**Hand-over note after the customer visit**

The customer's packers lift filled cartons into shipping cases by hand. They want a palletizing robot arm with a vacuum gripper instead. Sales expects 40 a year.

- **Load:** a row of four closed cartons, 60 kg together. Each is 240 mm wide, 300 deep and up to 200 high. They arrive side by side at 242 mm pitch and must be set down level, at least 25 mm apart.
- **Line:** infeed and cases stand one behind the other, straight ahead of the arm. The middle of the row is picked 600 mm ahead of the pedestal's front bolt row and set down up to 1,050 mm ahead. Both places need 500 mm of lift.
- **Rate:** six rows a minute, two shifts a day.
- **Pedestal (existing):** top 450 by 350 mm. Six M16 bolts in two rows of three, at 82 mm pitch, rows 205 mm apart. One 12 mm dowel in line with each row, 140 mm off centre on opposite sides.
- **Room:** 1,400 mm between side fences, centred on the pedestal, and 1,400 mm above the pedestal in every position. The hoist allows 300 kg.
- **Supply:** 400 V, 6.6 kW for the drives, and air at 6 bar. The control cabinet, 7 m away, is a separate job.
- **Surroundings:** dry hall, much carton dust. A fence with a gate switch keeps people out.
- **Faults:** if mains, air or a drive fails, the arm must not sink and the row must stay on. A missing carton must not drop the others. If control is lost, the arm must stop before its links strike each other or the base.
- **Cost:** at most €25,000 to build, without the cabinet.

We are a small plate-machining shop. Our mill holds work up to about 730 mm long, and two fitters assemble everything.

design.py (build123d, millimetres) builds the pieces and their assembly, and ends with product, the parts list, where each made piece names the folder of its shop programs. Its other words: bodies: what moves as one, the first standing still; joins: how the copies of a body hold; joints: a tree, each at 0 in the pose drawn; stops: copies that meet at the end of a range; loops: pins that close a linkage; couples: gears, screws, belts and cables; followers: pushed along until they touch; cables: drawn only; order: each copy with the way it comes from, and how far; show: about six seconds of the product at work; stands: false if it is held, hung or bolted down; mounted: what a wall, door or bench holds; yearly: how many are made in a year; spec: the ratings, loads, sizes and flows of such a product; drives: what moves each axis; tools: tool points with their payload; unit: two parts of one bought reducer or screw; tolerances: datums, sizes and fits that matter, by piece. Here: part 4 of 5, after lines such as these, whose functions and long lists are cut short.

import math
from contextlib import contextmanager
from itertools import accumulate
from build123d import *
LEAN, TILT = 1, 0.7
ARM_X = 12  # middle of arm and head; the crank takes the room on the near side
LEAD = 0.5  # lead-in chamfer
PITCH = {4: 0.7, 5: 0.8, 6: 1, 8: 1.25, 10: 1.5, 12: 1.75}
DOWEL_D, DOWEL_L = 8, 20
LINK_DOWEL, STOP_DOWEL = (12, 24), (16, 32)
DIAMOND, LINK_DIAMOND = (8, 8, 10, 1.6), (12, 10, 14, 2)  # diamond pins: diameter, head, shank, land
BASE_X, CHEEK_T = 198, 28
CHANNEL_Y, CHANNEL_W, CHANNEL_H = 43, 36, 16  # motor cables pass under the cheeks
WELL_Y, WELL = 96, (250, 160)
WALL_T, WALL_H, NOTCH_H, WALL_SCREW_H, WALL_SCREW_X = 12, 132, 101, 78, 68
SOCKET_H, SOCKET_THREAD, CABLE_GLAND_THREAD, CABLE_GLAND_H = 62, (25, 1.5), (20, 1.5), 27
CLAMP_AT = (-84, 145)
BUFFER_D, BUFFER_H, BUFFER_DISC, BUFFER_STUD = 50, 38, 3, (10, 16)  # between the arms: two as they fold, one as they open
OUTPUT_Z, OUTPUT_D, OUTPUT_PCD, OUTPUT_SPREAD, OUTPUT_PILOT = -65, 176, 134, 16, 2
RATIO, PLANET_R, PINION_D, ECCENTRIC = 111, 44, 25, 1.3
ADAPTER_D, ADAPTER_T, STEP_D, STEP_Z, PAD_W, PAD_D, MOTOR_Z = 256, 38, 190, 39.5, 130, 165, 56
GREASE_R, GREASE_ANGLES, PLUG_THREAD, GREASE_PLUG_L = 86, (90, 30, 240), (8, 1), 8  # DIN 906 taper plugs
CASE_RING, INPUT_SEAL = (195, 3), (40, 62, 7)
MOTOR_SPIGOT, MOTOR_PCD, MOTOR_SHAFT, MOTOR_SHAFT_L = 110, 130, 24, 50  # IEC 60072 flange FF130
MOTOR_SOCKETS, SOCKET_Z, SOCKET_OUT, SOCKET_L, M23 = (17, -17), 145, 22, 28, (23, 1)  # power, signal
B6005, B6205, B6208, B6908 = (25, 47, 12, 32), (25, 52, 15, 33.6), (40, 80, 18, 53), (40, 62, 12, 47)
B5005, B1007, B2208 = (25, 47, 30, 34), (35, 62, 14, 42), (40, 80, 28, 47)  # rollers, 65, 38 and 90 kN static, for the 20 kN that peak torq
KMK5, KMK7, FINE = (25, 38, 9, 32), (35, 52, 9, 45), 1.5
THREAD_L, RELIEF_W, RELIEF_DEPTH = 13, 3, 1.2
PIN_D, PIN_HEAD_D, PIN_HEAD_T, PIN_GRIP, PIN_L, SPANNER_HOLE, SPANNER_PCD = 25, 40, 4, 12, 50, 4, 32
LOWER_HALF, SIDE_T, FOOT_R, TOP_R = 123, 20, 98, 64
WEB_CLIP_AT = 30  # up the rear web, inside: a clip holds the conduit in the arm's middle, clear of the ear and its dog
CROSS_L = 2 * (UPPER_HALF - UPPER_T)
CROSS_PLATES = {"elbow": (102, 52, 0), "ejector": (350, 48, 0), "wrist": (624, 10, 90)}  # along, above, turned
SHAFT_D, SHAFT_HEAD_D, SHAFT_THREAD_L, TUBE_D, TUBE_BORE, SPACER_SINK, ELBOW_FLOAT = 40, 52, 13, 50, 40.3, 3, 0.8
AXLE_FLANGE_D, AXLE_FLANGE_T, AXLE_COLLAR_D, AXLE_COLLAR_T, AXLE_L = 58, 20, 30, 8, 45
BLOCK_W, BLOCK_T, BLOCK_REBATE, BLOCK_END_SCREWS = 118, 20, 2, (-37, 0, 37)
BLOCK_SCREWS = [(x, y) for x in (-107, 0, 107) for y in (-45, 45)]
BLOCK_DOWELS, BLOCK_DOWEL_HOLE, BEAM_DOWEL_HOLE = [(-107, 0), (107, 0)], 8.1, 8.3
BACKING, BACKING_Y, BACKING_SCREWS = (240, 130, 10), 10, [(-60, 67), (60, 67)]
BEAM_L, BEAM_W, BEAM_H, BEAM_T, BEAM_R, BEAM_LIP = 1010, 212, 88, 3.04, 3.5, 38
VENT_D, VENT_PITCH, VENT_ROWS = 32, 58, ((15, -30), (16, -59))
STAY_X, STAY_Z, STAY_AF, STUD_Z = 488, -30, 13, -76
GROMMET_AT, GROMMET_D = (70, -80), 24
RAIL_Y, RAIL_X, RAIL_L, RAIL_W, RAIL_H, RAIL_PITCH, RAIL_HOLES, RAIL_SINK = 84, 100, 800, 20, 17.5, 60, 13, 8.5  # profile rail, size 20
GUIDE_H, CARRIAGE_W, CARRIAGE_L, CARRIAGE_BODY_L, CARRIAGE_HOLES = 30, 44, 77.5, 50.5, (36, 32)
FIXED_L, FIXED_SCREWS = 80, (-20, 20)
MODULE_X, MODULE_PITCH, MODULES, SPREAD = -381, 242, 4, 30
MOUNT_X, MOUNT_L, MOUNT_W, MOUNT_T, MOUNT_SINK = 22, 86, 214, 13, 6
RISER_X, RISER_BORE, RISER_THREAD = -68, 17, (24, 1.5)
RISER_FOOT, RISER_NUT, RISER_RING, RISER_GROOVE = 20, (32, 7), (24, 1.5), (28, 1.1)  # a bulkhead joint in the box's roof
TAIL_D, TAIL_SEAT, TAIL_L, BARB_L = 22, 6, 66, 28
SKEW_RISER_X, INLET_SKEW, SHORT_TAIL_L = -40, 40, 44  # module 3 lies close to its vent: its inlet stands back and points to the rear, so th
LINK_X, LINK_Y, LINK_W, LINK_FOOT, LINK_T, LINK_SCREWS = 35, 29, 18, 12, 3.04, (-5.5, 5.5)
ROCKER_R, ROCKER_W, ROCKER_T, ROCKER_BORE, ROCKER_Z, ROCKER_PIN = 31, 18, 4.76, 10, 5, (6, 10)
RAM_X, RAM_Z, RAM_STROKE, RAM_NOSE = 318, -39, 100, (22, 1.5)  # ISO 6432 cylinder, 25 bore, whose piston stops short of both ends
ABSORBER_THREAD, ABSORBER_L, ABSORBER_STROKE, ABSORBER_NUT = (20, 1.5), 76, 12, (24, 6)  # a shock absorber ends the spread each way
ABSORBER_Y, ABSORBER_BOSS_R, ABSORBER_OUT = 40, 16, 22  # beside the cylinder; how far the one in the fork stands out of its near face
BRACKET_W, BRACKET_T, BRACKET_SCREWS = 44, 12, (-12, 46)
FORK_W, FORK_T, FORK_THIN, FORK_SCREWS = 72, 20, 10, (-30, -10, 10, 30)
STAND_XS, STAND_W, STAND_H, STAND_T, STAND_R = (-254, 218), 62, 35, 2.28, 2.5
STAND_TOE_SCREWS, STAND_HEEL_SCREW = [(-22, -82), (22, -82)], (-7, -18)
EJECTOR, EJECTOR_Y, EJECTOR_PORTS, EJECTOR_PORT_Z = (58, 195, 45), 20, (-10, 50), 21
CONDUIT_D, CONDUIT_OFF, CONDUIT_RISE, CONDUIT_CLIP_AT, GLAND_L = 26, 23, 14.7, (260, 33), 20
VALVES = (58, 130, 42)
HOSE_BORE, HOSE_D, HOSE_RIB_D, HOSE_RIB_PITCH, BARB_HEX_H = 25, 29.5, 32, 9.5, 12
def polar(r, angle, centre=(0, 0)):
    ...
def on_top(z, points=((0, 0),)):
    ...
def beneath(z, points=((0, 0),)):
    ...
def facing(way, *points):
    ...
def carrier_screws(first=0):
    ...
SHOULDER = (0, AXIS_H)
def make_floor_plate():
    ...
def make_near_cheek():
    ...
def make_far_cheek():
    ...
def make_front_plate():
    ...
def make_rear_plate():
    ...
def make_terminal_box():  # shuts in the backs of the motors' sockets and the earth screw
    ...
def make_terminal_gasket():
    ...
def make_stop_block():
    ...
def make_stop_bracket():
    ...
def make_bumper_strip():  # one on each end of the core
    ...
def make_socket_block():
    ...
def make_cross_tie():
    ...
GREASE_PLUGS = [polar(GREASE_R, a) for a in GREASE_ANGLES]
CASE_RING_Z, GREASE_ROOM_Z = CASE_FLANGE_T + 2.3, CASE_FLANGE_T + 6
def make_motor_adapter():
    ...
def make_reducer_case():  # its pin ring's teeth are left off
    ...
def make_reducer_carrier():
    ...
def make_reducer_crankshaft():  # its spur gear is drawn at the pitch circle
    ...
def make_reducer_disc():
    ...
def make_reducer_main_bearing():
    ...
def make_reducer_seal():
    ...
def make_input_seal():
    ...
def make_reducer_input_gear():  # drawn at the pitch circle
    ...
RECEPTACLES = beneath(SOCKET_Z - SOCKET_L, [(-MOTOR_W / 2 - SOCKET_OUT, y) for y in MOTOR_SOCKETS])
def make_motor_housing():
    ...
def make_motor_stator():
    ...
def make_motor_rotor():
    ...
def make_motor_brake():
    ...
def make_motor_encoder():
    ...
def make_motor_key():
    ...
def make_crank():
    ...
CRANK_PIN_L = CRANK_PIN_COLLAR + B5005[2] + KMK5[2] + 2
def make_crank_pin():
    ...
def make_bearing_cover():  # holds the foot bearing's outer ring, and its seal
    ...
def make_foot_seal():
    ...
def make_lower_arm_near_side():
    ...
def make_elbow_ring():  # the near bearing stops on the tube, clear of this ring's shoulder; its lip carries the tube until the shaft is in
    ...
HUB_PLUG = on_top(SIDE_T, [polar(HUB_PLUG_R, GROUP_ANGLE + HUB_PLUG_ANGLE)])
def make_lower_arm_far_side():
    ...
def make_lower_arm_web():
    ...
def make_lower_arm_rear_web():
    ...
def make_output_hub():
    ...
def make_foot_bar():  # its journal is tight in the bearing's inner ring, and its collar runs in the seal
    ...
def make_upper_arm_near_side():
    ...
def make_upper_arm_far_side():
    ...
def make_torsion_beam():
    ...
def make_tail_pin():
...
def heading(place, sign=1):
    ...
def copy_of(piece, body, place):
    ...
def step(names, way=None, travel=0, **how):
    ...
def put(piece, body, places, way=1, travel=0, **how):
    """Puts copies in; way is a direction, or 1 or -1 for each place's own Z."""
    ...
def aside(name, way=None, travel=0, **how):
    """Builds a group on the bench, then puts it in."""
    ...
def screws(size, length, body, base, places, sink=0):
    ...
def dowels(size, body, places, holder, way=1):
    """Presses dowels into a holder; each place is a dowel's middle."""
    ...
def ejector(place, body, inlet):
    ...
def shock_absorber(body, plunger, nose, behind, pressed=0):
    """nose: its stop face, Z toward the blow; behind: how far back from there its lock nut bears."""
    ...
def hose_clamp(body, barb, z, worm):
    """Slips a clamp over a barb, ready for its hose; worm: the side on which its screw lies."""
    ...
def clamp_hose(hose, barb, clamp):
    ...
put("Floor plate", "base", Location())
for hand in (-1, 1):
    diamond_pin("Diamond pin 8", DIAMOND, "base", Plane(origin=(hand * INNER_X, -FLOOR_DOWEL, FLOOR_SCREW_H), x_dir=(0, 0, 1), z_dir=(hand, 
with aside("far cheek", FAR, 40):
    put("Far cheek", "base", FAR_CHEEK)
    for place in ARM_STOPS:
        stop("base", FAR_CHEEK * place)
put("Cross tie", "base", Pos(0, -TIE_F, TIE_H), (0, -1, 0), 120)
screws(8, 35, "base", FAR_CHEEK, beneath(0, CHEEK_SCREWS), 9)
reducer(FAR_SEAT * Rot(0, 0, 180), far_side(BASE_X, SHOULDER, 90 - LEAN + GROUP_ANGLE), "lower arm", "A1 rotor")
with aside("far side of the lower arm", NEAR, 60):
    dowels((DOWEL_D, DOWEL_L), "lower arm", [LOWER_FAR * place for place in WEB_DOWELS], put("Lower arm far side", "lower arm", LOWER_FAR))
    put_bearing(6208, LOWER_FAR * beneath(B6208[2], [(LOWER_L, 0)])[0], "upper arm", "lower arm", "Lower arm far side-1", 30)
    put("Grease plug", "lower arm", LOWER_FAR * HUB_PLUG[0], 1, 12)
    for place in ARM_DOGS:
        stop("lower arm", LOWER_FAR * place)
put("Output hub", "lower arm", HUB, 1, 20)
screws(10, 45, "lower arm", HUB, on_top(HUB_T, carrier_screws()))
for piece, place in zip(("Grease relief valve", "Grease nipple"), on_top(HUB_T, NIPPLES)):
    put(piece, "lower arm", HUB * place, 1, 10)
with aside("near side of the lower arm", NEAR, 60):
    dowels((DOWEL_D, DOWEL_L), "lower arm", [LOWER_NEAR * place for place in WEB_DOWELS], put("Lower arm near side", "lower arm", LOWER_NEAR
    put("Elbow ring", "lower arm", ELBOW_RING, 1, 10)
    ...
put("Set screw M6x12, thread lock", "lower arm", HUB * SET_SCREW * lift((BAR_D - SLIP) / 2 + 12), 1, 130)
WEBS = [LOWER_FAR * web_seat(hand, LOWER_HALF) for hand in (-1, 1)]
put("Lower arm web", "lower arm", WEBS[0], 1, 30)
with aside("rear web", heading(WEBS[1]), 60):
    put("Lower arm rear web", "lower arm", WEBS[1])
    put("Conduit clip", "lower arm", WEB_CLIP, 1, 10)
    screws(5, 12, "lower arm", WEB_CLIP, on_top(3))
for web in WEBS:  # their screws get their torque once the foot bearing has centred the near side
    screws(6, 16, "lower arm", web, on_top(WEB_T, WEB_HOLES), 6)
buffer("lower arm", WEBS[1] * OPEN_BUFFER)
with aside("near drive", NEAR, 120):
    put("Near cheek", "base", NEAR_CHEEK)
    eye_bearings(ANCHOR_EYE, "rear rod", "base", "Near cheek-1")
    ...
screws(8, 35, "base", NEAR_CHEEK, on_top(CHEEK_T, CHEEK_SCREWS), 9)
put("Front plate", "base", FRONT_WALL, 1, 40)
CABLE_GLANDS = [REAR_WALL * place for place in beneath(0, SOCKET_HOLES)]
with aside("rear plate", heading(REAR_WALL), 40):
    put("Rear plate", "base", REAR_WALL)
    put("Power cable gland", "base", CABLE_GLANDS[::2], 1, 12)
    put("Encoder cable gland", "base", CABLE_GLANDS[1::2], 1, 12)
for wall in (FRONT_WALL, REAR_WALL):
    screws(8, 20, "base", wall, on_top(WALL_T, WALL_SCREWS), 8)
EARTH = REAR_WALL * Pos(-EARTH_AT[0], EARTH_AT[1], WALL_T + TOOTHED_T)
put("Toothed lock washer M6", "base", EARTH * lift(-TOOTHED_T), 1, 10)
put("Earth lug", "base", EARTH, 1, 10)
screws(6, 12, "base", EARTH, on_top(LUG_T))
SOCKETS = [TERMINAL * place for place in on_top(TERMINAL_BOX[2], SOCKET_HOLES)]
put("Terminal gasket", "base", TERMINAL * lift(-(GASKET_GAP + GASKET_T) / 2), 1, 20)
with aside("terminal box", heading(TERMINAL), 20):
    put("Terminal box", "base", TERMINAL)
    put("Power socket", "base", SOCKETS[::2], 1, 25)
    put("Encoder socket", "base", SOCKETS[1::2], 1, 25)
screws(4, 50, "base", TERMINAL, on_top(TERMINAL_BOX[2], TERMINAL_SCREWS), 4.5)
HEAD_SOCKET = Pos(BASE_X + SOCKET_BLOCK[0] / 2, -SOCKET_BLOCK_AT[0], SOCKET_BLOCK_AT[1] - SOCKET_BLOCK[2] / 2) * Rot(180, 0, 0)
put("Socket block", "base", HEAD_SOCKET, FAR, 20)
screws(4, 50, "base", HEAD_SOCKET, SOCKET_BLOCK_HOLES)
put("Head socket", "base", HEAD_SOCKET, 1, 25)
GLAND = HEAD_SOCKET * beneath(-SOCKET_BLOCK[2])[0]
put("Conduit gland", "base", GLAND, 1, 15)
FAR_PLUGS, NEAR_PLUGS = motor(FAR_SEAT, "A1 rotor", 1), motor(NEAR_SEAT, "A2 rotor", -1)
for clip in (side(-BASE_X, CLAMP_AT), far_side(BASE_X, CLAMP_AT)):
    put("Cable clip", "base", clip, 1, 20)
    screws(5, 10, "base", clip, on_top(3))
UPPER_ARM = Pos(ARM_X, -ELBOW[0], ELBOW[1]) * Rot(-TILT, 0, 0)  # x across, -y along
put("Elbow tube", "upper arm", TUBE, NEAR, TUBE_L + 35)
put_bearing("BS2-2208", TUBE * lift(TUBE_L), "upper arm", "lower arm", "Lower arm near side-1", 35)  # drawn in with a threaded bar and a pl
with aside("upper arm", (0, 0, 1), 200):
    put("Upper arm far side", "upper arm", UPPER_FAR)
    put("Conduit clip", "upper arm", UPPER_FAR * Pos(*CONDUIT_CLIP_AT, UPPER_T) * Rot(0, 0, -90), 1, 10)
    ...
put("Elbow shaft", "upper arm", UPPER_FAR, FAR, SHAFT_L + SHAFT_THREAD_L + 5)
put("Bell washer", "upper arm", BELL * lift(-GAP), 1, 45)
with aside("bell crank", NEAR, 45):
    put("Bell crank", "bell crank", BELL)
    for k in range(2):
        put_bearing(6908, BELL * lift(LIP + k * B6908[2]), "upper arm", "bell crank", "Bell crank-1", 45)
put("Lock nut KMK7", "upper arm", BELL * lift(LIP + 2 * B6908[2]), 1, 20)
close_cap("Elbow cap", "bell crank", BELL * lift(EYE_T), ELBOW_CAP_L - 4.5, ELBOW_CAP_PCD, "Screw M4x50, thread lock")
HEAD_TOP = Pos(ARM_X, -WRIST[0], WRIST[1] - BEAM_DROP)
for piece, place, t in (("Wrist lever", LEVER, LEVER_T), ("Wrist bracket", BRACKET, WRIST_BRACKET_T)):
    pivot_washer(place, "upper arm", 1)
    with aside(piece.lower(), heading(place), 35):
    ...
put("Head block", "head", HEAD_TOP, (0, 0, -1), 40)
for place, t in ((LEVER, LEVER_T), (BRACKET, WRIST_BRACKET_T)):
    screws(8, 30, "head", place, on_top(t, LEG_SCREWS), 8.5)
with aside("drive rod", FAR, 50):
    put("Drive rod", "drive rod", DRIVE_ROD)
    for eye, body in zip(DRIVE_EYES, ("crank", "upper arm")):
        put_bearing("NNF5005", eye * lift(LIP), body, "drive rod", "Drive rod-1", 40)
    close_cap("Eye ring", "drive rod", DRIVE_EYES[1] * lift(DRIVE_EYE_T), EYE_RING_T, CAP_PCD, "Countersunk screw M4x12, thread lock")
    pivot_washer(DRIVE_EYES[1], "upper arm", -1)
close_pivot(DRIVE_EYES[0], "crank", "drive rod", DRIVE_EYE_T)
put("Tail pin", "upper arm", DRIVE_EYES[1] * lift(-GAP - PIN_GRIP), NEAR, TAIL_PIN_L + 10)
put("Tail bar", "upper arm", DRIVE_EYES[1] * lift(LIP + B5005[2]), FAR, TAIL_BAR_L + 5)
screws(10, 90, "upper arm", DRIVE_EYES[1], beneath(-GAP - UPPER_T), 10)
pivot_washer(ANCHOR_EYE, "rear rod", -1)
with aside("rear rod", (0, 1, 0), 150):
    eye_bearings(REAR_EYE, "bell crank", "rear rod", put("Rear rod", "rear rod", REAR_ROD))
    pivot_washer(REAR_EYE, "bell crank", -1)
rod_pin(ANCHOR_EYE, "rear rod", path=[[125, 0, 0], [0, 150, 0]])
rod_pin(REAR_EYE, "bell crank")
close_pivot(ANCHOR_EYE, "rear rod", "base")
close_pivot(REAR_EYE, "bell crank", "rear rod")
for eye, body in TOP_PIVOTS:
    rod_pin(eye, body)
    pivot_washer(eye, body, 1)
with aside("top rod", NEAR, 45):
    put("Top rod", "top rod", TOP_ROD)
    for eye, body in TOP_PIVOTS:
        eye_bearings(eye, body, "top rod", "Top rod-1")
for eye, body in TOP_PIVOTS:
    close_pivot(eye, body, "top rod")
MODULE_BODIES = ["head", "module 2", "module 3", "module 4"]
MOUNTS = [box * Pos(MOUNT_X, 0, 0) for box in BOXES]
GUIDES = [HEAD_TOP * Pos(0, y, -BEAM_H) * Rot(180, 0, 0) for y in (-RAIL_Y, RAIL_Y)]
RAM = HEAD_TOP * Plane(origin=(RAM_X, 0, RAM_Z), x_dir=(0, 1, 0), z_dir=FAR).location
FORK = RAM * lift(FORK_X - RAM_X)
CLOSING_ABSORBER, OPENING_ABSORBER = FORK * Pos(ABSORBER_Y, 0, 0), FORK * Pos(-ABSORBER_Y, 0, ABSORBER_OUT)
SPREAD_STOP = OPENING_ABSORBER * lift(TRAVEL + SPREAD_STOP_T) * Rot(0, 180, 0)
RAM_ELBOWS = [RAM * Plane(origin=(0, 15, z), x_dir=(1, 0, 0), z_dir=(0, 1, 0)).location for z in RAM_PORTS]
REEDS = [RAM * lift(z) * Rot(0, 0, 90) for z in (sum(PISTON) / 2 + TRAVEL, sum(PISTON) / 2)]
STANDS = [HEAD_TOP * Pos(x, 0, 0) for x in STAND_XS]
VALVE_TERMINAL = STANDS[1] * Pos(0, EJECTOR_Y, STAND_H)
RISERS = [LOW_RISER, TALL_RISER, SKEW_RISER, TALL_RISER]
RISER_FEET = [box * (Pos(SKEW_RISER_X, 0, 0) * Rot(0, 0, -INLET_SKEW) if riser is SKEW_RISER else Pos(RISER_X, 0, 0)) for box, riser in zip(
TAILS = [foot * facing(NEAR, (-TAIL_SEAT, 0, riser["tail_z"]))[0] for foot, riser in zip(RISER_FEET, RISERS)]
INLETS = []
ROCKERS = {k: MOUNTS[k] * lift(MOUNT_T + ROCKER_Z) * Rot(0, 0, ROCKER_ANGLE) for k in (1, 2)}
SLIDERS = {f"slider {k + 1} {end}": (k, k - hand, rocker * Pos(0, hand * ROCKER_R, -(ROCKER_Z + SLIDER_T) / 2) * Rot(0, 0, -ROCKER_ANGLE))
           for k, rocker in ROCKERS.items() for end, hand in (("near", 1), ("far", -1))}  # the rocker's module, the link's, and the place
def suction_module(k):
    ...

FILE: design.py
def equaliser(k):
    """Drag links from both neighbours, and the rocker on module k whose pins carry slide blocks in their slots."""
    for neighbour, turn in ((k - 1, 0), (k + 1, 180)):
        body, link = MODULE_BODIES[neighbour], MOUNTS[neighbour] * Rot(0, 0, turn) * Pos(LINK_X, LINK_Y, MOUNT_T + 1)
        put("Washer M5", body, [link * place for place in on_top(-1, LINK_HOLES)], 1, 5)
        put("Drag link", body, link, path=[[0, 0, 5], [0, (k - neighbour) * MOUNT_W / 2, 0]])
        screws(5, 16, body, link, on_top(LINK_T, LINK_HOLES))
    post = MOUNTS[k] * lift(MOUNT_T)
    put("Rocker bush", MODULE_BODIES[k], post, 1, 10)
    for body, (module, _, place) in SLIDERS.items():
        if module == k:
            put("Slide block", body, place, 1, 10)
    with aside(f"rocker of module {k + 1}", (0, 0, 1), 20):
        rocker = put("Rocker", f"rocker {k + 1}", ROCKERS[k])
        dowels(ROCKER_PIN, f"rocker {k + 1}", [ROCKERS[k] * place for place in on_top(LEAD, ROCKER_ENDS)], rocker)
    put("Large washer M5", MODULE_BODIES[k], post * lift(BUSH_L), 1, 5)
    screws(5, 20, MODULE_BODIES[k], post, on_top(BUSH_L + 1))


with aside("head", (0, 0, -1), 160):
    put("Beam", "head", HEAD_TOP)
    clinched = [HEAD_TOP * place * Rot(180, 0, 0) * lift(BEAM_T) for place in on_top(0, TOE_HOLES) + facing((0, 1, 0), *HEEL_HOLES)]
    JOINS.extend([nut, "Beam-1", "press"] for nut in put("Clinch nut M5", "head", clinched, 1, 10))
    with aside("backing plate", path=[[0, 0, -20], [0, -BACKING_Y, 0], [0, 0, -BEAM_H]]):
        dowels((DOWEL_D, DOWEL_L), "head", [HEAD_TOP * place for place in on_top(-BEAM_T, BLOCK_DOWELS)], put("Backing plate", "head", HEAD_TOP * lift(-BEAM_T)))
    screws(5, 12, "head", HEAD_TOP, on_top(0, BACKING_SCREWS))
    JOINS.append([put("Vent grommet", "head", HEAD_TOP * facing((0, 1, 0), SENSOR_VENT)[0], 1, 10), "Beam-1", "snap"])
    JOINS.append([put("Grommet", "head", HEAD_TOP * Pos(*GROMMET_AT, 0), 1, 10), "Beam-1", "snap"])
    put("Rail strip", "head", [HEAD_TOP * Pos(0, y, BEAM_T - BEAM_H) for y in (-RAIL_Y, RAIL_Y)], FAR, BEAM_L)
    for guide in GUIDES:
        parts = [copy_of("Guide rail", "head", guide * Pos(RAIL_X, 0, 0))]
        for k in range(1, MODULES):
            at = guide * Pos(FIXED_X + k * MODULE_PITCH, 0, 0)
            parts.append(copy_of("Guide carriage", MODULE_BODIES[k], at))
            for end in (at, at * Rot(0, 0, 180)):
                parts.append(copy_of("Carriage return cap", MODULE_BODIES[k], end * Pos(CARRIAGE_BODY_L / 2, 0, 0)))
                parts.append(copy_of("Carriage wiper", MODULE_BODIES[k], end * Pos(CARRIAGE_BODY_L / 2 + RETURN_CAP_L, 0, 0)))
        step(parts[:1], (0, 0, -1), 20)
        screws(5, 20, "head", guide, on_top(RAIL_H, [(RAIL_X + x, 0) for x in RAIL_XS]), RAIL_SINK)
        for k in range(MODULES - 1):
            step(parts[1 + 5 * k:6 + 5 * k], FAR, 700 - k * MODULE_PITCH)
        put("Fixed block", "head", guide * Pos(FIXED_X, 0, 0), 1, 20)
        screws(5, 20, "head", guide, on_top(GUIDE_H, [(FIXED_X + x, 0) for x in FIXED_SCREWS]), GUIDE_H - RAIL_H + RAIL_SINK)
    with aside("spread cylinder", (0, 0, -1), 120):
        step([copy_of("Air cylinder body", "head", RAM), copy_of("Air cylinder rod", "module 4", RAM)])
        put("Cylinder bracket", "head", RAM, FAR, 60)
        put("Cylinder nut", "head", RAM * lift(BRACKET_T), FAR, 50)
        put("Rod nut", "module 4", FORK * lift(-5), FAR, 25)
        put("Push-in elbow", "head", RAM_ELBOWS, 1, 10)
        JOINS.extend([reed, "Air cylinder body-1", "snap"] for reed in put("Reed switch", "head", REEDS, (0, 1, 0), 30))
        shock_absorber("head", "closing plunger", CLOSING_ABSORBER, FORK_X - RAM_X, ABSORBER_STROKE)
    put("Countersunk screw M4x12, thread lock", "head", [HEAD_TOP * place for place in on_top(0, BRACKET_HOLES)], 1, 15)
    put("Spread stop", "head", SPREAD_STOP, (0, 0, -1), 120)
    put("Countersunk screw M4x12, thread lock", "head", [HEAD_TOP * place for place in on_top(0, SPREAD_STOP_HOLES)], 1, 15)
    with aside("row of modules", (0, 0, -1), 120):
        for k in range(MODULES):
            with aside(f"suction module {k + 1}", FAR, 60):
                INLETS.append(suction_module(k))
        for k in ROCKERS:
            equaliser(k)
    for body, mount in zip(MODULE_BODIES, MOUNTS):
        screws(5, 16 if body == "head" else 12, body, mount, beneath(0, MOUNT_GUIDE_SCREWS), MOUNT_SINK)  # longer in the aluminium of the fixed blocks
    put("Rod nut", "module 4", FORK * lift(FORK_THIN), FAR, 15)
    for hand, x in ((-1, -STAY_X), (1, STAY_X)):
        put("Beam stay", "head", HEAD_TOP * Pos(x, 0, STAY_Z) * Rot(90, 0, 0), (hand, 0, 0), 30)
    screws(6, 16, "head", HEAD_TOP, wall_places(STAY_Z))
    screws(5, 8, "head", HEAD_TOP, wall_places(STUD_Z))  # they only blank four spare threads
screws(8, 35, "head", HEAD_TOP, on_top(BLOCK_T, BLOCK_SCREWS))
for k, stand in enumerate(STANDS):
    with aside(f"stand {k + 1}", (0, 0, 1), 60):
        if k == 0:
            BEAM_BARBS, BEAM_PORTS, BEAM_INLETS = ejector(stand * Pos(0, EJECTOR_Y, STAND_H), "head", "Push-in fitting")
        else:
            put("Valve terminal", "head", VALVE_TERMINAL)
        put("Stand", "head", stand, -1, 10)
        screws(5, 10, "head", stand, beneath(STAND_H - STAND_T, STAND_HOLES))
    screws(5, 8, "head", stand, on_top(STAND_T, STAND_TOE_SCREWS) + facing((0, 1, 0), (STAND_HEEL_SCREW[0], BEAM_W / 2 + STAND_T, STAND_HEEL_SCREW[1])))
BEAM_CLAMPS = [hose_clamp("head", port, BARB_HEX_H + 10, (0, -1, 0)) for port in BEAM_PORTS]
HOSES = [put(f"Hose of module {k}", "head", HEAD_TOP, in_place="threaded") for k in HOSE_WAYS]
for hose, barb, held_by in [*zip(HOSES, BEAM_BARBS, BEAM_CLAMPS), (HOSES[0], *INLETS[0])]:
    clamp_hose(hose, barb, held_by)
JOINS.extend([hose, "Beam-1", "press"] for hose in HOSES[2:])  # their ribs only catch in the vents, and can be pulled through by hand

CAP_SCREWS = [(4, 16), (4, 50), (5, 8), (5, 10), (5, 12), (5, 16), (5, 20), (5, 30), (5, 50), (6, 12), (6, 16), (6, 20), (8, 20), (8, 25), (8, 30), (8, 35), (8, 80),
              (10, 25), (10, 45), (10, 65), (10, 90), (12, 35), (12, 40)]


# ======================================================================== cables, tubes and the flexing lengths of the hoses
def way_along(d, finish, *stations):
    """stations: (body, point), or (body, point, direction) where the way is given."""
    spots = [Vector(s[1]) for s in stations]
    ways = [Vector(s[2]) if len(s) > 2 else (spots[min(k + 1, len(spots) - 1)] - spots[k]).normalized() + (spots[k] - spots[max(k - 1, 0)]).normalized() for k, s in enumerate(stations)]
    return {"d": d, "finish": finish, "through": [[s[0], [round(v, 2) for v in p], [round(v, 3) for v in w.normalized()]] for s, p, w in zip(stations, spots, ways)]}


def on_head(x, y, z, *way, body="head"):
    return (body, point(HEAD_TOP, x, y, z), *way)


def on_upper(x, along, above, *way):
    return ("upper arm", point(UPPER_ARM, x, -along, above), *way)


def on_lower(x, along, behind):
    return ("lower arm", point(side(ARM_X + x, SHOULDER, 90 - LEAN), along, behind, 0))


def out_of(body, port, z):
    return (body, point(port, 0, 0, z), heading(port))


def into(body, port, z):
    return (body, point(port, 0, 0, z), heading(port, -1))


def valve_port(x, z, end):
    return VALVE_TERMINAL * facing((0, end, 0), (x, end * (VALVES[1] / 2 + 5), z))[0]


def elbow_mouth(elbow):
    return elbow * facing(NEAR, (-24, 0, 10))[0]


def on_base(*spots):
    return [("base", spot) for spot in spots]


POWER_WAY = [(253, 143, 295), (227, 143, 262), (221, 106, 211)], [(220, 54, 90), (223, 53, 27)]  # above and below the clip
SIGNAL_WAY = [(277, 146, 316), (247, 130, 235), (222, 90, 208)], [(215, 39, 97), (221, 25, 30)]


def motor_cable(hand, plug, d, finish, off, way, lane, k, *inside):
    """From the plug round the back of the reducer, down the cheek, and under it through gland k into the terminal box; lane: its place in the channel.
    It is drawn through channel and gland before its contacts are clipped into the socket, and comes out the same way."""
    above, below = (on_base(*[(hand * x, y, z) for x, y, z in spots]) for spots in way)
    channel = [("base", (hand * x, CHANNEL_Y + lane, CHANNEL_H / 2 - 0.5), (-hand, 0, 0)) for x in (BASE_X - 13, WELL[0] / 2)]
    return way_along(d, finish, out_of("base", plug, PLUG_L - 10), *above, ("base", (hand * (BASE_X + CLAMP_RISE), -CLAMP_AT[0] - off, CLAMP_AT[1]), (0, 0, -1)), *below, *channel,
                     *on_base(*inside), into("base", CABLE_GLANDS[k], CABLE_GLAND_H), out_of("base", SOCKETS[k], SOCKET_CONTACTS))


BLUE, CREAM, GREY, ORANGE, GREEN, EARTH_LEAD = "#1668c4 plastic", "#ecdcc2 plastic", "dark grey rubber", "#e8661c plastic", "#3da53a plastic", "green-yellow plastic"
VALVE_FRONT, VALVE_REAR, VALVE_INPUTS = ([valve_port(x, z, end) for x, z in ports] for ports, end in ((VALVE_FRONT_PORTS, -1), (VALVE_REAR_PORTS, 1), (VALVE_SENSOR_SOCKETS, 1)))
VALVE_BUS = valve_port(*VALVE_BUS_SOCKET, 1)
CONDUIT_X, CONDUIT_H = CROSS_L / 2 - CONDUIT_RISE, CONDUIT_CLIP_AT[1] + CONDUIT_OFF


def conduit_way(dx=0):
    """Round the far cheek to the clip on the rear web, up the lower arm in a bow that gives the elbow its slack, and over the elbow into the clip on the upper arm's far side."""
    return [*[out_of("base", GLAND * Pos(dx, 0, 0), z) for z in (6, GLAND_L)], *on_base((182 + dx, 289, 224), (81 + dx, 293, 258), (2 + dx, 224, 250)), on_lower(dx - 18, -46, 118),
            *[("lower arm", point(WEBS[1], WEB_CLIP_AT + along, dx, -CONDUIT_RISE), Plane(WEBS[1]).x_dir) for along in (-12, 12)],
            on_lower(dx - 48, 220, 40), on_lower(dx - 82, 400, 20), on_lower(dx - 22, 550, 37), on_lower(24 + dx, 615, 35), on_upper(66 + dx, 26, 91), on_upper(98 + dx, 150, 78),
            *[on_upper(CONDUIT_X + dx, CONDUIT_CLIP_AT[0] + along, CONDUIT_H, (0, -1, 0)) for along in (-12, 15)]]


def head_feed(d, finish, dx, port, *slack):
    """From the head socket through the conduit, over the ejector plate, and in a loop that gives the wrist its slack to the back of the valve terminal."""
    return way_along(d, finish, into("base", HEAD_SOCKET * Pos(dx, 0, 0), SOCKET_CONTACTS), *conduit_way(dx), *slack, into("head", port, 20), into("head", port, -12))


def sensor_lead(k, *start):
    """Along the beam's rear wall, out through a vent and up to the valve terminal."""
    (x, y, z), (dx, dz), (px, pz) = SENSOR_VENT, polar(7, 60 * k), VALVE_SENSOR_SOCKETS[k]
    return way_along(4, GREY, *start, on_head(x + dx, y, z + dz, (0, 1, 0)), on_head(x - 22 + 3 * k, y + 72 - 3 * k, pz - 10), into("head", VALVE_INPUTS[k], 40), into("head", VALVE_INPUTS[k], -12))


def switch_lead(k, *way):
    return sensor_lead(k, (MODULE_BODIES[k], point(RISER_FEET[k], -RISERS[k]["switch_seat"] - 30, 8, RISERS[k]["switch_z"]), Plane(RISER_FEET[k]).y_dir), *way)

# Supply rails, all fused in the cabinet, through 7 m leads to the sockets at the back of the base:
#   400 V 3~ from each servo drive, 7.5 A rated and 25 A peak: orange cable (4 x 2.5 and 2 x 1 mm2) to its motor. The stop circuit ramps both drives down, then takes their torque off.
#   If the mains fail, the drives run the same ramp on the energy that braking feeds into their DC link, and a buffer holds up the 24 V until the brakes close at standstill.
#   Earth: the fourth core of each orange cable to its motor's housing and its socket's shell, and a lead from the far power socket to the screw in the terminal box.
#   24 V, 0.8 A from each drive's brake output: the thin pair of the orange cable, to the spring-applied brake.
#   24 V, 0.3 A and data from each drive's encoder input: green cable to the absolute encoder and the winding's PTC.
#   24 V, 0.3 A and IO-Link from the controller: grey cable in the conduit to the valve terminal, which reads its supply pressure, four vacuum and two reed switches.
#   24 V, 1 A for the valves, on two more cores of that cable; the stop circuit cuts it. The spread valve then shuts both ends of the cylinder in, blow-off shuts, and suction stays on.
#   The blow-off valves are 2/2 poppets with no exhaust, so nothing leaks back into the vacuum. The spread is throttled in and out, so a first stroke on an empty cylinder is slow too.
#   Air, 6 bar: blue tube in the conduit to the valve terminal; from there to both ends of the cylinder, and to the nozzles and the blow-off port of each ejector.
#   If the air fails, a non-return flap at each ejector port keeps that module's vacuum while the arm sets the row down.
CABLES = [
    motor_cable(-1, NEAR_PLUGS[0], POWER_D, ORANGE, POWER_OFF, POWER_WAY, 9, 0, (-72, 82, 29), (-60, 150, 57)),
    motor_cable(-1, NEAR_PLUGS[1], SIGNAL_D, GREEN, SIGNAL_OFF, SIGNAL_WAY, -9, 1, (-44, 70, 34), (-22, 150, 58)),
    motor_cable(1, FAR_PLUGS[0], POWER_D, ORANGE, POWER_OFF, POWER_WAY, 9, 2, (0, 90, 11), (-70, 128, 27), (-99, 175, 53)),
    motor_cable(1, FAR_PLUGS[1], SIGNAL_D, GREEN, SIGNAL_OFF, SIGNAL_WAY, -9, 3, (0, 72, 9), (-70, 106, 17), (-116, 140, 44), (-138, 182, 59)),
    way_along(CONDUIT_D, "black rubber", *conduit_way()),
    head_feed(8, BLUE, -4.5, VALVE_REAR[0], on_upper(101, 362, 64), on_upper(93, 460, 31), on_upper(100, 470, -70), on_head(130, 215, -75), on_head(185, 162, -28)),
    head_feed(7, GREY, 4.5, VALVE_BUS, on_upper(112, 366, 65), on_upper(107, 465, 14), on_upper(112, 478, -70), on_head(144, 226, -74), on_head(194, 192, -8)),
    *[way_along(8, BLUE, out_of("head", port, -12), out_of("head", port, 10), on_head(182 + 12 * k, 142, -16), on_head(131 + 10 * k, 170, -78 - 6 * k), on_head(101 + 10 * k, 252 + 8 * k, -62 - 12 * k),
                on_upper(118, 429 - 10 * k, 4 - 18 * k), into("upper arm", elbow_mouth(inlet), 0), into("upper arm", elbow_mouth(inlet), -17)) for k, (port, inlet) in enumerate(zip(VALVE_REAR[1:3], ARM_INLETS))],
    *[way_along(8, BLUE, out_of("head", port, -12), out_of("head", port, 10), on_head(205 + 12 * k, 163 + 8 * k, 8 - 6 * k), on_head(145, 140, -18 - 9 * k), on_head(0, 113, -11 - 9 * k, NEAR), on_head(-158, 127, -13 - 9 * k),
                on_head(-218, 203 + 12 * k, 10 - 3 * k), on_head(-246, 196 + 10 * k, 36 + 12 * k), into("head", inlet, 25), into("head", inlet, 3)) for k, (port, inlet) in enumerate(zip(VALVE_REAR[3:], BEAM_INLETS))],
    way_along(8, BLUE, out_of("head", VALVE_FRONT[0], -12), out_of("head", VALVE_FRONT[0], 0), on_head(178, -79, 61), on_head(111, -58, 57), on_head(GROMMET_AT[0] - 4.2, GROMMET_AT[1], 0, (-0.2, 0, -1)), on_head(108, -82, -51),
              on_head(247, -77, -17), into("head", elbow_mouth(RAM_ELBOWS[0]), 0), into("head", elbow_mouth(RAM_ELBOWS[0]), -17)),
    way_along(8, BLUE, out_of("head", VALVE_FRONT[1], -12), out_of("head", VALVE_FRONT[1], 0), on_head(187, -88, 53), on_head(117, -67, 51), on_head(GROMMET_AT[0] + 4.2, GROMMET_AT[1], 0, (-0.2, 0, -1)), on_head(106, -72, -42),
              on_head(150, -57, -24), into("head", elbow_mouth(RAM_ELBOWS[1]), 0), into("head", elbow_mouth(RAM_ELBOWS[1]), -17)),
    way_along(8, BLUE, out_of("head", VALVE_FRONT[2], -12), out_of("head", VALVE_FRONT[2], 0), on_head(192, -94, 22), on_head(95, -77, 42), on_head(40, -68, 31, NEAR)),  # the valves' exhaust, open at its end
    switch_lead(0, on_head(-469, 30, -94), on_head(-415, 8, -66), on_head(-340, 40, -22), on_head(-240, 88, -11, FAR), on_head(160, 90, -11, FAR)),
    switch_lead(1, on_head(-248, 42, -99), on_head(-225, 56, -62), on_head(-120, 95, -20, FAR), on_head(150, 95, -20)),
    switch_lead(2, on_head(70, 51, -98, body="module 3"), on_head(160, 54, -86), on_head(215, 74, -48)),
    switch_lead(3, on_head(232, 42, -99), on_head(242, 58, -66)),
    sensor_lead(4, ("head", point(REEDS[0], 0, -17, -11), NEAR), on_head(252, 40, -40)),
    sensor_lead(5, ("head", point(REEDS[1], 0, -17, 11), FAR), on_head(241, 38, -44)),
    way_along(HOSE_D, CREAM, on_head(*HOSE_WAYS[2][0][-1], HOSE_WAYS[2][2]), on_head(-344, 17, -87), into("module 2", TAILS[1], TAIL_L + 6)),
    way_along(HOSE_D, CREAM, on_head(*HOSE_WAYS[3][0][0], (0, 1, 0)), on_head(-181, -38, -31, (-0.05, 1, -0.02)), on_head(-160, 33, -37, (0.58, 0.8, -0.12)),
              on_head(-104, 73, -46, (0.95, 0.29, -0.13)), on_head(-40, 73, -59, (0.92, -0.29, -0.25)), into("module 3", TAILS[2], SHORT_TAIL_L + 6)),
    way_along(HOSE_D, CREAM, on_head(*HOSE_WAYS[4][0][0], (0, 1, 0)), on_head(-84, 0, -38, (0.28, 0.94, 0.2)), on_head(-30, 68, -30, (0.86, 0.5, -0.04)),
              on_head(39, 84, -46, (0.93, -0.1, -0.35)), on_head(107, 45, -72, (0.59, -0.77, -0.22)), into("module 4", TAILS[3], TAIL_L + 6)),  # over the hose of module 3, and under the cylinder
    *[way_along(HOSE_D, CREAM, on_head(*HOSE_WAYS[k][0][-1], HOSE_WAYS[k][2]), on_upper(x, CROSS_PLATES["wrist"][0], CROSS_PLATES["wrist"][1], (0, 1, 0)), on_upper(x - 10, 520, 4), into("upper arm", port, BARB_HEX_H + BARB_L + 6))
      for k, x, port in zip((4, 3), (16, 58), ARM_PORTS)],
    way_along(3, EARTH_LEAD, out_of("base", EARTH * LUG_BARREL, -6), out_of("base", EARTH * LUG_BARREL, 12), out_of("base", SOCKETS[2] * Pos(0, 7.8, 0), -WALL_T - 2),
              out_of("base", SOCKETS[2] * Pos(0, 7.8, 0), SOCKET_CONTACTS)),
]


def copies(piece, shape):
    return [place * shape for place in PLACES[piece]]


if __name__ == "__main__":
    assembly = Compound(children=[
        *copies("Floor plate", make_floor_plate()),  # Floor plate
        *copies("Near cheek", make_near_cheek()),  # Near cheek
        *copies("Far cheek", make_far_cheek()),  # Far cheek
        *copies("Front plate", make_front_plate()),  # Front plate
        *copies("Rear plate", make_rear_plate()),  # Rear plate
        *copies("Terminal box", make_terminal_box()),  # Terminal box
        *copies("Terminal gasket", make_terminal_gasket()),  # Terminal gasket
        *copies("Stop block", make_stop_block()),  # Stop block
        *copies("Stop bracket", make_stop_bracket()),  # Stop bracket
        *copies("Socket block", make_socket_block()),  # Socket block
        *copies("Cross tie", make_cross_tie()),  # Cross tie
        *copies("Motor adapter", make_motor_adapter()),  # Motor adapter
        *copies("Crank", make_crank()),  # Crank
        *copies("Crank pin", make_crank_pin()),  # Crank pin
        *copies("Bearing cover", make_bearing_cover()),  # Bearing cover
        *copies("Output hub", make_output_hub()),  # Output hub
        *copies("Foot bar", make_foot_bar()),  # Foot bar
        *copies("Lower arm near side", make_lower_arm_near_side()),  # Lower arm near side
        *copies("Elbow ring", make_elbow_ring()),  # Elbow ring
        *copies("Lower arm far side", make_lower_arm_far_side()),  # Lower arm far side
        *copies("Lower arm web", make_lower_arm_web()),  # Lower arm web
        *copies("Lower arm rear web", make_lower_arm_rear_web()),  # Lower arm rear web
        *copies("Upper arm near side", make_upper_arm_near_side()),  # Upper arm near side
        *copies("Upper arm far side", make_upper_arm_far_side()),  # Upper arm far side
        *copies("Torsion beam", make_torsion_beam()),  # Torsion beam
        *copies("Tail pin", make_tail_pin()),  # Tail pin
        *copies("Tail bar", make_tail_bar()),  # Tail bar
        *copies("Cross plate", make_cross_plate()),  # Cross plate
        *copies("Ejector plate", make_ejector_plate()),  # Ejector plate
        *copies("Bell crank", make_bell_crank()),  # Bell crank
        *copies("Top rod", make_top_rod()),  # Top rod
        *copies("Drive rod", make_drive_rod()),  # Drive rod
        *copies("Rear rod", make_rear_rod()),  # Rear rod
        *copies("Wrist lever", make_wrist_lever()),  # Wrist lever
        *copies("Wrist bracket", make_wrist_bracket()),  # Wrist bracket
        *copies("Head block", make_head_block()),  # Head block
        *copies("Rod pin", make_rod_pin()),  # Rod pin
        *copies("Pivot washer", make_pivot_washer()),  # Pivot washer
        *copies("Bell washer", make_bell_washer()),  # Bell washer
        *copies("Elbow spacer", make_elbow_spacer()),  # Elbow spacer
        *copies("Elbow tube", make_elbow_tube()),  # Elbow tube
        *copies("Elbow shaft", make_elbow_shaft()),  # Elbow shaft
        *copies("Wrist axle", make_wrist_axle()),  # Wrist axle
        *copies("Wrist bar", make_wrist_bar()),  # Wrist bar
        *copies("Pivot cap", make_pivot_cap()),  # Pivot cap
        *copies("Eye ring", make_eye_ring()),  # Eye ring
        *copies("Elbow cap", make_elbow_cap()),  # Elbow cap
        *copies("Wrist cap", make_wrist_cap()),  # Wrist cap
        *copies("Beam", make_beam()),  # Beam
        *copies("Backing plate", make_backing_plate()),  # Backing plate
        *copies("Beam stay", make_beam_stay()),  # Beam stay
        *copies("Rail strip", make_rail_strip()),  # Rail strip
        *copies("Fixed block", make_fixed_block()),  # Fixed block
        *copies("Module mount", make_module_mount()),  # Module mount
        *copies("Vacuum box", make_vacuum_box()),  # Vacuum box
        *copies("Skew inlet vacuum box", make_skew_inlet_vacuum_box()),  # Skew inlet vacuum box
        *copies("Cup plate", make_cup_plate()),  # Cup plate
        *copies("Box gasket", make_box_gasket()),  # Box gasket
        *copies("Inlet riser", make_inlet_riser()),  # Inlet riser
        *copies("Tall inlet riser", make_tall_inlet_riser()),  # Tall inlet riser
        *copies("Skew inlet riser", make_skew_inlet_riser()),  # Skew inlet riser
        *copies("Hose tail", make_hose_tail()),  # Hose tail
        *copies("Short hose tail", make_short_hose_tail()),  # Short hose tail
        *copies("Drag link", make_drag_link()),  # Drag link
        *copies("Rocker", make_rocker()),  # Rocker
        *copies("Slide block", make_slide_block()),  # Slide block
        *copies("Rocker bush", make_rocker_bush()),  # Rocker bush
        *copies("Cylinder bracket", make_cylinder_bracket()),  # Cylinder bracket
        *copies("Push fork", make_push_fork()),  # Push fork
        *copies("Spread stop", make_spread_stop()),  # Spread stop
        *copies("Stand", make_stand()),  # Stand
        *copies("Reducer case", make_reducer_case()),  # Reducer case
        *copies("Reducer carrier", make_reducer_carrier()),  # Reducer carrier
        *copies("Reducer main bearing", make_reducer_main_bearing()),  # Reducer main bearing
        *copies("Reducer crankshaft", make_reducer_crankshaft()),  # Reducer crankshaft
        *copies("Reducer input gear", make_reducer_input_gear()),  # Reducer input gear
        *copies("Input seal", make_input_seal()),  # Input seal
        *copies("Foot seal", make_foot_seal()),  # Foot seal
        *copies("Motor key", make_motor_key()),  # Motor key
        *copies("Motor plug", make_motor_plug()),  # Motor plug
        *copies("Grease nipple", make_grease_nipple()),  # Grease nipple
        *copies("Grease relief valve", make_grease_nipple()),  # Grease relief valve
        *copies("Guide rail", make_guide_rail()),  # Guide rail
        *copies("Guide carriage", make_guide_carriage()),  # Guide carriage
        *copies("Carriage return cap", make_carriage_return_cap()),  # Carriage return cap
        *copies("Carriage wiper", make_carriage_wiper()),  # Carriage wiper
        *copies("Slot nut", make_slot_nut()),  # Slot nut
        *copies("Vacuum switch", make_vacuum_switch()),  # Vacuum switch
        *copies("Vacuum switch dial", make_vacuum_switch_dial()),  # Vacuum switch dial
        *copies("Air cylinder body", make_air_cylinder_body()),  # Air cylinder body
        *copies("Air cylinder rod", make_air_cylinder_rod()),  # Air cylinder rod
        *copies("Shock absorber body", make_shock_absorber_body()),  # Shock absorber body
        *copies("Shock absorber plunger", make_shock_absorber_plunger()),  # Shock absorber plunger
        *copies("Shock absorber nut", make_nut(ABSORBER_THREAD[0], *ABSORBER_NUT)),  # Shock absorber nut
        *copies("Reed switch", make_reed_switch()),  # Reed switch
        *copies("Push-in fitting", make_push_in_fitting()),  # Push-in fitting
        *copies("Push-in elbow", make_push_in_elbow()),  # Push-in elbow
        *copies("Hose barb", make_hose_barb()),  # Hose barb
        *copies("Silencer", make_silencer()),  # Silencer
        *copies("Valve terminal", make_valve_terminal()),  # Valve terminal
        *copies("Cable clip", make_cable_clip()),  # Cable clip
        *copies("Conduit clip", make_conduit_clip()),  # Conduit clip
        *copies("Conduit gland", make_conduit_gland()),  # Conduit gland
        *copies("Power cable gland", make_cable_gland(POWER_D)),  # Power cable gland
        *copies("Encoder cable gland", make_cable_gland(SIGNAL_D)),  # Encoder cable gland
        *copies("Earth lug", make_earth_lug()),  # Earth lug
        *copies("Toothed lock washer M6", make_toothed_washer()),  # Toothed lock washer M6
        *copies("Grommet", make_grommet(GROMMET_D)),  # Grommet
        *copies("Vent grommet", make_grommet(VENT_D)),  # Vent grommet
        *copies("Hose clamp", make_hose_clamp()),  # Hose clamp
        *copies("Hose cuff", make_hose_cuff()),  # Hose cuff
        *copies("Reducer lip seal", make_reducer_seal()),  # Reducer lip seal
        *copies("Reducer cycloid disc", make_reducer_disc()),  # Reducer cycloid disc
        *copies("Servo motor housing", make_motor_housing()),  # Servo motor housing
        *copies("Servo motor stator", make_motor_stator()),  # Servo motor stator
        *copies("Servo motor rotor", make_motor_rotor()),  # Servo motor rotor
        *copies("Servo motor brake", make_motor_brake()),  # Servo motor brake
        *copies("Servo motor encoder", make_motor_encoder()),  # Servo motor encoder
        *copies("Case O-ring", make_o_ring(*CASE_RING)),  # Case O-ring
        *copies("Riser O-ring", make_o_ring(*RISER_RING)),  # Riser O-ring
        *copies("Bumper strip", make_bumper_strip()),  # Bumper strip
        *copies("Bumper core", make_bumper_core()),  # Bumper core
        *copies("Bumper pad", make_bumper_pad()),  # Bumper pad
        *copies("Buffer stud", make_buffer_stud()),  # Buffer stud
        *copies("Buffer", make_buffer()),  # Buffer
        *copies("Suction cup stem", make_cup_stem()),  # Suction cup stem
        *copies("Suction cup", make_bellows_cup()),  # Suction cup
        *copies("Vacuum ejector", make_ejector()),  # Vacuum ejector
        *copies("Power socket", make_panel_socket()),  # Power socket
        *copies("Encoder socket", make_panel_socket()),  # Encoder socket
        *copies("Head socket", make_panel_socket()),  # Head socket
        *copies("Hose of module 1", make_hose(1)),  # Hose of module 1
        *copies("Hose of module 2", make_hose(2)),  # Hose of module 2
        *copies("Hose of module 3", make_hose(3)),  # Hose of module 3
        *copies("Hose of module 4", make_hose(4)),  # Hose of module 4
        *copies("Bearing NNF5005 inner ring", make_inner_ring(B5005)),  # Bearing NNF5005 inner ring
        *copies("Bearing NNF5005 outer ring", make_outer_ring(B5005)),  # Bearing NNF5005 outer ring
        *copies("Bearing NU1007 inner ring", make_inner_ring(B1007)),  # Bearing NU1007 inner ring
        *copies("Bearing NU1007 outer ring", make_outer_ring(B1007)),  # Bearing NU1007 outer ring
        *copies("Bearing 6005 inner ring", make_inner_ring(B6005)),  # Bearing 6005 inner ring
        *copies("Bearing 6005 outer ring", make_outer_ring(B6005)),  # Bearing 6005 outer ring
        *copies("Bearing 6205 inner ring", make_inner_ring(B6205)),  # Bearing 6205 inner ring
        *copies("Bearing 6205 outer ring", make_outer_ring(B6205)),  # Bearing 6205 outer ring
        *copies("Bearing 6208 inner ring", make_inner_ring(B6208)),  # Bearing 6208 inner ring
        *copies("Bearing 6208 outer ring", make_outer_ring(B6208)),  # Bearing 6208 outer ring
        *copies("Bearing BS2-2208 inner ring", make_inner_ring(B2208)),  # Bearing BS2-2208 inner ring
        *copies("Bearing BS2-2208 outer ring", make_outer_ring(B2208)),  # Bearing BS2-2208 outer ring
        *copies("Bearing 6908 inner ring", make_inner_ring(B6908)),  # Bearing 6908 inner ring
        *copies("Bearing 6908 outer ring", make_outer_ring(B6908)),  # Bearing 6908 outer ring
        *copies("Lock nut KMK5", make_slotted_nut(KMK5)),  # Lock nut KMK5
        *copies("Lock nut KMK7", make_slotted_nut(KMK7)),  # Lock nut KMK7
        *copies("Cylinder nut", make_nut(RAM_NOSE[0], 32, 8)),  # Cylinder nut
        *copies("Riser nut", make_nut(RISER_THREAD[0], *RISER_NUT)),  # Riser nut
        *copies("Rod nut", make_nut(10, 16, 5)),  # Rod nut
        *copies("Washer M5", make_washer(10)),  # Washer M5
        *copies("Large washer M5", make_washer(15)),  # Large washer M5
        *copies("Dowel 6x10", make_dowel(*ROCKER_PIN)),  # Dowel 6x10
        *copies("Dowel 8x20", make_dowel(DOWEL_D, DOWEL_L)),  # Dowel 8x20
        *copies("Dowel 12x24", make_dowel(*LINK_DOWEL)),  # Dowel 12x24
        *copies("Dowel 16x32", make_dowel(*STOP_DOWEL)),  # Dowel 16x32
        *copies("Diamond pin", make_diamond_pin(*LINK_DIAMOND)),  # Diamond pin
        *copies("Diamond pin 8", make_diamond_pin(*DIAMOND)),  # Diamond pin 8
        *copies("Clinch nut M5", make_clinch_nut()),  # Clinch nut M5
        *copies("Grease plug", make_grease_plug()),  # Grease plug
        *copies("Set screw M6x12, thread lock", make_set_screw(6, 12)),  # Set screw M6x12, thread lock
        *copies("Countersunk screw M4x12, thread lock", make_countersunk_screw(4, 12)),  # Countersunk screw M4x12, thread lock
        *copies("Countersunk screw M4x25, thread lock", make_countersunk_screw(4, 25)),  # Countersunk screw M4x25, thread lock
        *copies("Countersunk screw M4x40, thread lock", make_countersunk_screw(4, 40)),  # Countersunk screw M4x40, thread lock
        *copies("Countersunk screw M6x16, thread lock", make_countersunk_screw(6, 16)),  # Countersunk screw M6x16, thread lock
        *copies("Screw M4x16, thread lock", make_cap_screw(4, 16)),  # Screw M4x16, thread lock
        *copies("Screw M4x50, thread lock", make_cap_screw(4, 50)),  # Screw M4x50, thread lock
        *copies("Screw M5x8, thread lock", make_cap_screw(5, 8)),  # Screw M5x8, thread lock
        *copies("Screw M5x10, thread lock", make_cap_screw(5, 10)),  # Screw M5x10, thread lock
        *copies("Screw M5x12, thread lock", make_cap_screw(5, 12)),  # Screw M5x12, thread lock
        *copies("Screw M5x16, thread lock", make_cap_screw(5, 16)),  # Screw M5x16, thread lock
        *copies("Screw M5x20, thread lock", make_cap_screw(5, 20)),  # Screw M5x20, thread lock
        *copies("Screw M5x30, thread lock", make_cap_screw(5, 30)),  # Screw M5x30, thread lock
        *copies("Screw M5x50, thread lock", make_cap_screw(5, 50)),  # Screw M5x50, thread lock
        *copies("Screw M6x12, thread lock", make_cap_screw(6, 12)),  # Screw M6x12, thread lock
        *copies("Screw M6x16, thread lock", make_cap_screw(6, 16)),  # Screw M6x16, thread lock
        *copies("Screw M6x20, thread lock", make_cap_screw(6, 20)),  # Screw M6x20, thread lock
        *copies("Screw M8x20", make_cap_screw(8, 20)),  # Screw M8x20
        *copies("Screw M8x25", make_cap_screw(8, 25)),  # Screw M8x25
        *copies("Screw M8x30", make_cap_screw(8, 30)),  # Screw M8x30
        *copies("Screw M8x35", make_cap_screw(8, 35)),  # Screw M8x35
        *copies("Screw M8x80, thread lock", make_cap_screw(8, 80)),  # Screw M8x80, thread lock
        *copies("Screw M10x25, thread lock", make_cap_screw(10, 25)),  # Screw M10x25, thread lock
        *copies("Screw M10x45", make_cap_screw(10, 45)),  # Screw M10x45
        *copies("Screw M10x65", make_cap_screw(10, 65)),  # Screw M10x65
        *copies("Screw M10x90, thread lock", make_cap_screw(10, 90)),  # Screw M10x90, thread lock
        *copies("Screw M12x35", make_cap_screw(12, 35)),  # Screw M12x35
        *copies("Screw M12x40", make_cap_screw(12, 40)),  # Screw M12x40
    ])


STEEL, C45, ALLOY, ALU, STAINLESS = "mild steel S235", "steel C45", "alloy steel 42CrMo4", "aluminium 6061-T6", "stainless steel 304"
BRASS, BRONZE, NBR = "brass C360", "phosphor bronze", "rubber NBR"
PAINT, ZINC, BRUSHED, ANODISED = "#b9bdc3 paint", "zinc steel", "stainless steel", "aluminium"
MOTOR = "AC servo motor, 126 flange, 400 V, 3.3 kW, 11 N m rated, 35 N m peak, 3000 rpm, with 24 V spring brake 13 N m, multi-turn absolute encoder and PTC thermal protector"
REDUCER = f"two-stage cycloidal reducer, RV 110 class, {RATIO} to 1, 1078 N m rated, 2695 N m peak, tilting moment 2940 N m"
GUIDE = f"profile rail and carriage 20, standard, {RAIL_L} long, three carriages, 17.8 kN"
CYLINDER = f"round air cylinder 25 x {RAM_STROKE}, magnetic piston, adjustable cushions, 295 N at 6 bar"
CUP = "bellows suction cup 42 mm, 1.5 folds, nitrile, G1/4 male stem with self-closing flow valve, 47 N"
ABSORBER = "self-compensating hydraulic shock absorber M20x1.5, 12 stroke, 41 J, for 23 to 230 kg, with spring return and fixed stop"
BUFFER = "polyurethane buffer 50 x 38, 90 Shore A, with stud M10 x 16"
SWITCH = "vacuum switch G1/8, 24 V PNP, with lead"
HOSE = "polyurethane spiral suction hose, 25 mm bore"


def made(material, finish, threads=None):
    return {"material": material, "finish": finish, **({"threads": threads} if threads else {})}


def bought(name, material, finish, grams, threads=None, **more):
    return {"bought": name, **made(material, finish, threads), "grams": grams, **more}


def male(d, pitch, z0, z1):
    return [{"male": True, "d": d, "pitch": pitch, "from": [0, 0, z0], "to": [0, 0, z1]}]


def female(d, pitch, places, depth):
    return [{"male": False, "d": d, "pitch": pitch, "from": point(place), "to": point(place, 0, 0, -depth)} for place in places]


MADE = {
    "Floor plate": made(STEEL, PAINT),
    "Near cheek": made(STEEL, PAINT),
    "Far cheek": made(STEEL, PAINT),
    "Front plate": made(STEEL, PAINT),

    "Rear plate": made(STEEL, PAINT),
    "Terminal box": made(ALU, PAINT),
    "Terminal gasket": made(NBR, "black rubber"),
    "Stop block": made(C45, PAINT),
    "Stop bracket": made(C45, PAINT),
    "Bumper strip": made(STEEL, ZINC),
    "Cross tie": made(STEEL, PAINT),
    "Motor adapter": made(C45, PAINT, female(*PLUG_THREAD, on_top(STEP_Z, GREASE_PLUGS), STEP_Z - GREASE_ROOM_Z)),
    "Crank": made(C45, PAINT),
    "Crank pin": made(ALLOY, ZINC, male(KMK5[0], FINE, CRANK_PIN_L - THREAD_L, CRANK_PIN_L)),
    "Bearing cover": made(C45, ZINC),
    "Output hub": made(C45, PAINT),
    "Foot bar": made(ALLOY, ZINC),
    "Lower arm near side": made(ALU, PAINT),
    "Elbow ring": made(ALU, ANODISED),
    "Lower arm far side": made(ALU, PAINT, female(*PLUG_THREAD, HUB_PLUG, SIDE_T)),
    "Lower arm web": made(ALU, PAINT),
    "Lower arm rear web": made(ALU, PAINT),
    "Upper arm near side": made(ALU, PAINT),
    "Upper arm far side": made(ALU, PAINT),
    "Torsion beam": made(ALU, PAINT),
    "Tail pin": made(ALLOY, ZINC),
    "Tail bar": made(ALLOY, ZINC),
    "Cross plate": made(ALU, PAINT),
    "Ejector plate": made(ALU, PAINT),
    "Bell crank": made(ALU, PAINT),
    "Top rod": made(ALU, PAINT),
    "Drive rod": made(ALU, PAINT),
    "Rear rod": made(ALU, PAINT),
    "Wrist lever": made(ALU, PAINT),
    "Wrist bracket": made(ALU, PAINT),
    "Head block": made(ALU, PAINT),
    "Rod pin": made(ALLOY, ZINC, male(KMK5[0], FINE, PIN_L - THREAD_L, PIN_L)),
    "Pivot washer": made(C45, ZINC),
    "Bell washer": made(C45, ZINC),
    "Elbow spacer": made(C45, ZINC),
    "Elbow tube": made(STEEL, ZINC),
    "Elbow shaft": made(ALLOY, ZINC, male(KMK7[0], FINE, SHAFT_L + RELIEF_W, SHAFT_L + SHAFT_THREAD_L)),
    "Wrist axle": made(ALLOY, ZINC, male(KMK5[0], FINE, AXLE_L - THREAD_L, AXLE_L)),
    "Wrist bar": made(C45, PAINT),
    "Pivot cap": made(ALU, PAINT),
    "Eye ring": made(ALU, PAINT),
    "Elbow cap": made(ALU, PAINT),
    "Wrist cap": made(ALU, PAINT),
    "Beam": made(STAINLESS, BRUSHED),
    "Backing plate": made(STEEL, ZINC),
    "Beam stay": made(ALU, ANODISED),
    "Rail strip": made(STEEL, ZINC),
    "Fixed block": made(ALU, ANODISED),
    "Module mount": made(ALU, ANODISED),
    "Vacuum box": made(ALU, ANODISED),
    "Skew inlet vacuum box": made(ALU, ANODISED),
    "Cup plate": made(ALU, ANODISED),
    "Box gasket": made(NBR, "black rubber"),
    **{name: made(STAINLESS, BRUSHED, male(*RISER_THREAD, -RISER_FOOT, THREAD_L - RISER_FOOT)) for name in ("Inlet riser", "Tall inlet riser", "Skew inlet riser")},
    "Hose tail": made(STAINLESS, BRUSHED),
    "Short hose tail": made(STAINLESS, BRUSHED),
    "Drag link": made(STAINLESS, BRUSHED),
    "Rocker": made(STAINLESS, BRUSHED),
    "Slide block": made(BRONZE, "bronze"),
    "Rocker bush": made(BRASS, "brass"),
    "Cylinder bracket": made(ALU, ANODISED, female(*ABSORBER_THREAD, on_top(BRACKET_T, [(ABSORBER_Y, 0)]), BRACKET_T)),
    "Push fork": made(ALU, ANODISED, female(*ABSORBER_THREAD, on_top(FORK_THIN, [(-ABSORBER_Y, 0)]), FORK_THIN)),
    "Spread stop": made(ALU, ANODISED),
    "Stand": made(STAINLESS, BRUSHED),
    "Socket block": made(ALU, ANODISED),
}
BOUGHT = {
    "Servo motor housing": bought(MOTOR, "aluminium", "#2a2c2e paint", 3600, [{**thread, "male": True} for thread in female(*M23, RECEPTACLES, 12)]),
    "Servo motor stator": bought(MOTOR, "electrical steel and copper", "copper", 4700),
    "Servo motor rotor": bought(MOTOR, "steel", "steel", 3000, female(8, PITCH[8], beneath(-MOTOR_SHAFT_L), 23)),
    "Servo motor brake": bought(MOTOR, "steel", "blackened steel", 1100),
    "Servo motor encoder": bought(MOTOR, "aluminium", "aluminium", 150),
    "Motor key": bought("parallel key DIN 6885 A 8 x 7 x 32", "steel C45", "steel", 13),
    "Motor plug": bought("M23 circular plug, keyed, 30 A, with coupling nut", "zinc", "nickel", 110, female(*M23, beneath(-10), 10)),
    "Reducer case": bought(REDUCER, "bearing steel", PAINT, 6800),
    "Reducer carrier": bought(REDUCER, "alloy steel", "steel", 5000, female(10, PITCH[10], beneath(OUTPUT_Z, carrier_screws()), 21)),
    "Reducer cycloid disc": bought(REDUCER, "bearing steel", "ground steel", 1400),
    "Reducer crankshaft": bought(REDUCER, "bearing steel", "ground steel", 500),
    "Reducer main bearing": bought(REDUCER, "bearing steel", "ground steel", 600),
    "Reducer lip seal": bought(REDUCER, "rubber NBR", "black rubber", 60),
    "Reducer input gear": bought(REDUCER, "case-hardening steel", "ground steel", 500),
    "Input seal": bought("rotary shaft seal 40 x 62 x 7, type A, nbr", "rubber NBR", "black rubber", 17),
    "Foot seal": bought("rotary shaft seal 50 x 58 x 4, type G, without spring, nbr", "rubber NBR", "black rubber", 4.5),
    "Case O-ring": {"bought": "ORING 195x3"},
    "Riser O-ring": {"bought": "ORING 24x1.5"},
    "Riser nut": bought("thin lock nut DIN 80705 M24x1.5, 32 across flats, 7 high, thread lock", "stainless steel", "stainless steel", 25, female(*RISER_THREAD, on_top(RISER_NUT[1]), RISER_NUT[1])),
    "Grease plug": bought("taper screw plug DIN906 M8x1, steel, hexagon socket 4", STEEL, "blackened steel", 2.5, [{**thread, "taper": "1:16"} for thread in male(*PLUG_THREAD, 0, -GREASE_PLUG_L)]),
    "Grease nipple": bought("grease nipple DIN 71412 A, M6", "brass", "brass", 4, male(6, 1, -6, 0)),
    "Grease relief valve": bought("grease pressure relief fitting M6, opens at 0.3 bar", "brass", "brass", 4, male(6, 1, -6, 0)),
    "Bumper core": bought("aluminium honeycomb crush element 80 x 30 x 44, pre-crushed, 190 kg/m3, 10 MPa, 24 kN over 31 mm", "aluminium", "aluminium", 20),
    "Bumper pad": bought("polyurethane pad 80 x 30 x 10, 90 Shore A", "TPU", "black rubber", 28),
    "Buffer stud": bought(BUFFER, "steel", ZINC, 56, male(BUFFER_STUD[0], PITCH[10], -BUFFER_STUD[1], 0)),
    "Buffer": bought(BUFFER, "TPU", "black rubber", 82),
    **{f"{name} cable gland": bought("cable gland M20 x 1.5, cable 7 to 13 mm, nylon, IP68", "PA6", "black plastic", 13, male(*CABLE_GLAND_THREAD, -8, 0)) for name in ("Power", "Encoder")},
    **{f"{name} socket": bought(kind, "zinc", "nickel", 90, male(*SOCKET_THREAD, -WALL_T, 0)) for name, kind in (
        ("Power", "M23 panel socket, 6 poles, 30 A, 630 V, M25 thread"), ("Encoder", "M23 panel socket, 12 poles, M25 thread"), ("Head", "hybrid panel socket, 5 poles and 8 mm air, M25 thread"))},
    "Cable clip": bought("nylon clip for two cables, M5", "PA6", "black plastic", 3),
    "Conduit clip": bought("nylon P-clip 26 mm, M5", "PA6", "black plastic", 5),
    "Grommet": bought("rubber grommet 24 x 19 x 3", "rubber NBR", "black rubber", 3),
    "Vent grommet": bought("rubber grommet 32 x 27 x 3", "rubber NBR", "black rubber", 4),
    "Conduit gland": bought("conduit gland M25x1.5 for 26 mm corrugated conduit", "PA6", "black plastic", 14, male(*SOCKET_THREAD, -10, 0)),
    "Toothed lock washer M6": bought("toothed lock washer M6, DIN 6797 A, 6.4 x 11 x 0.7", "spring steel", ZINC, 0.3),
    "Earth lug": bought("bare crimp ring terminal M6, 2.5 mm2", "copper, tinned", "tin", 1.2),
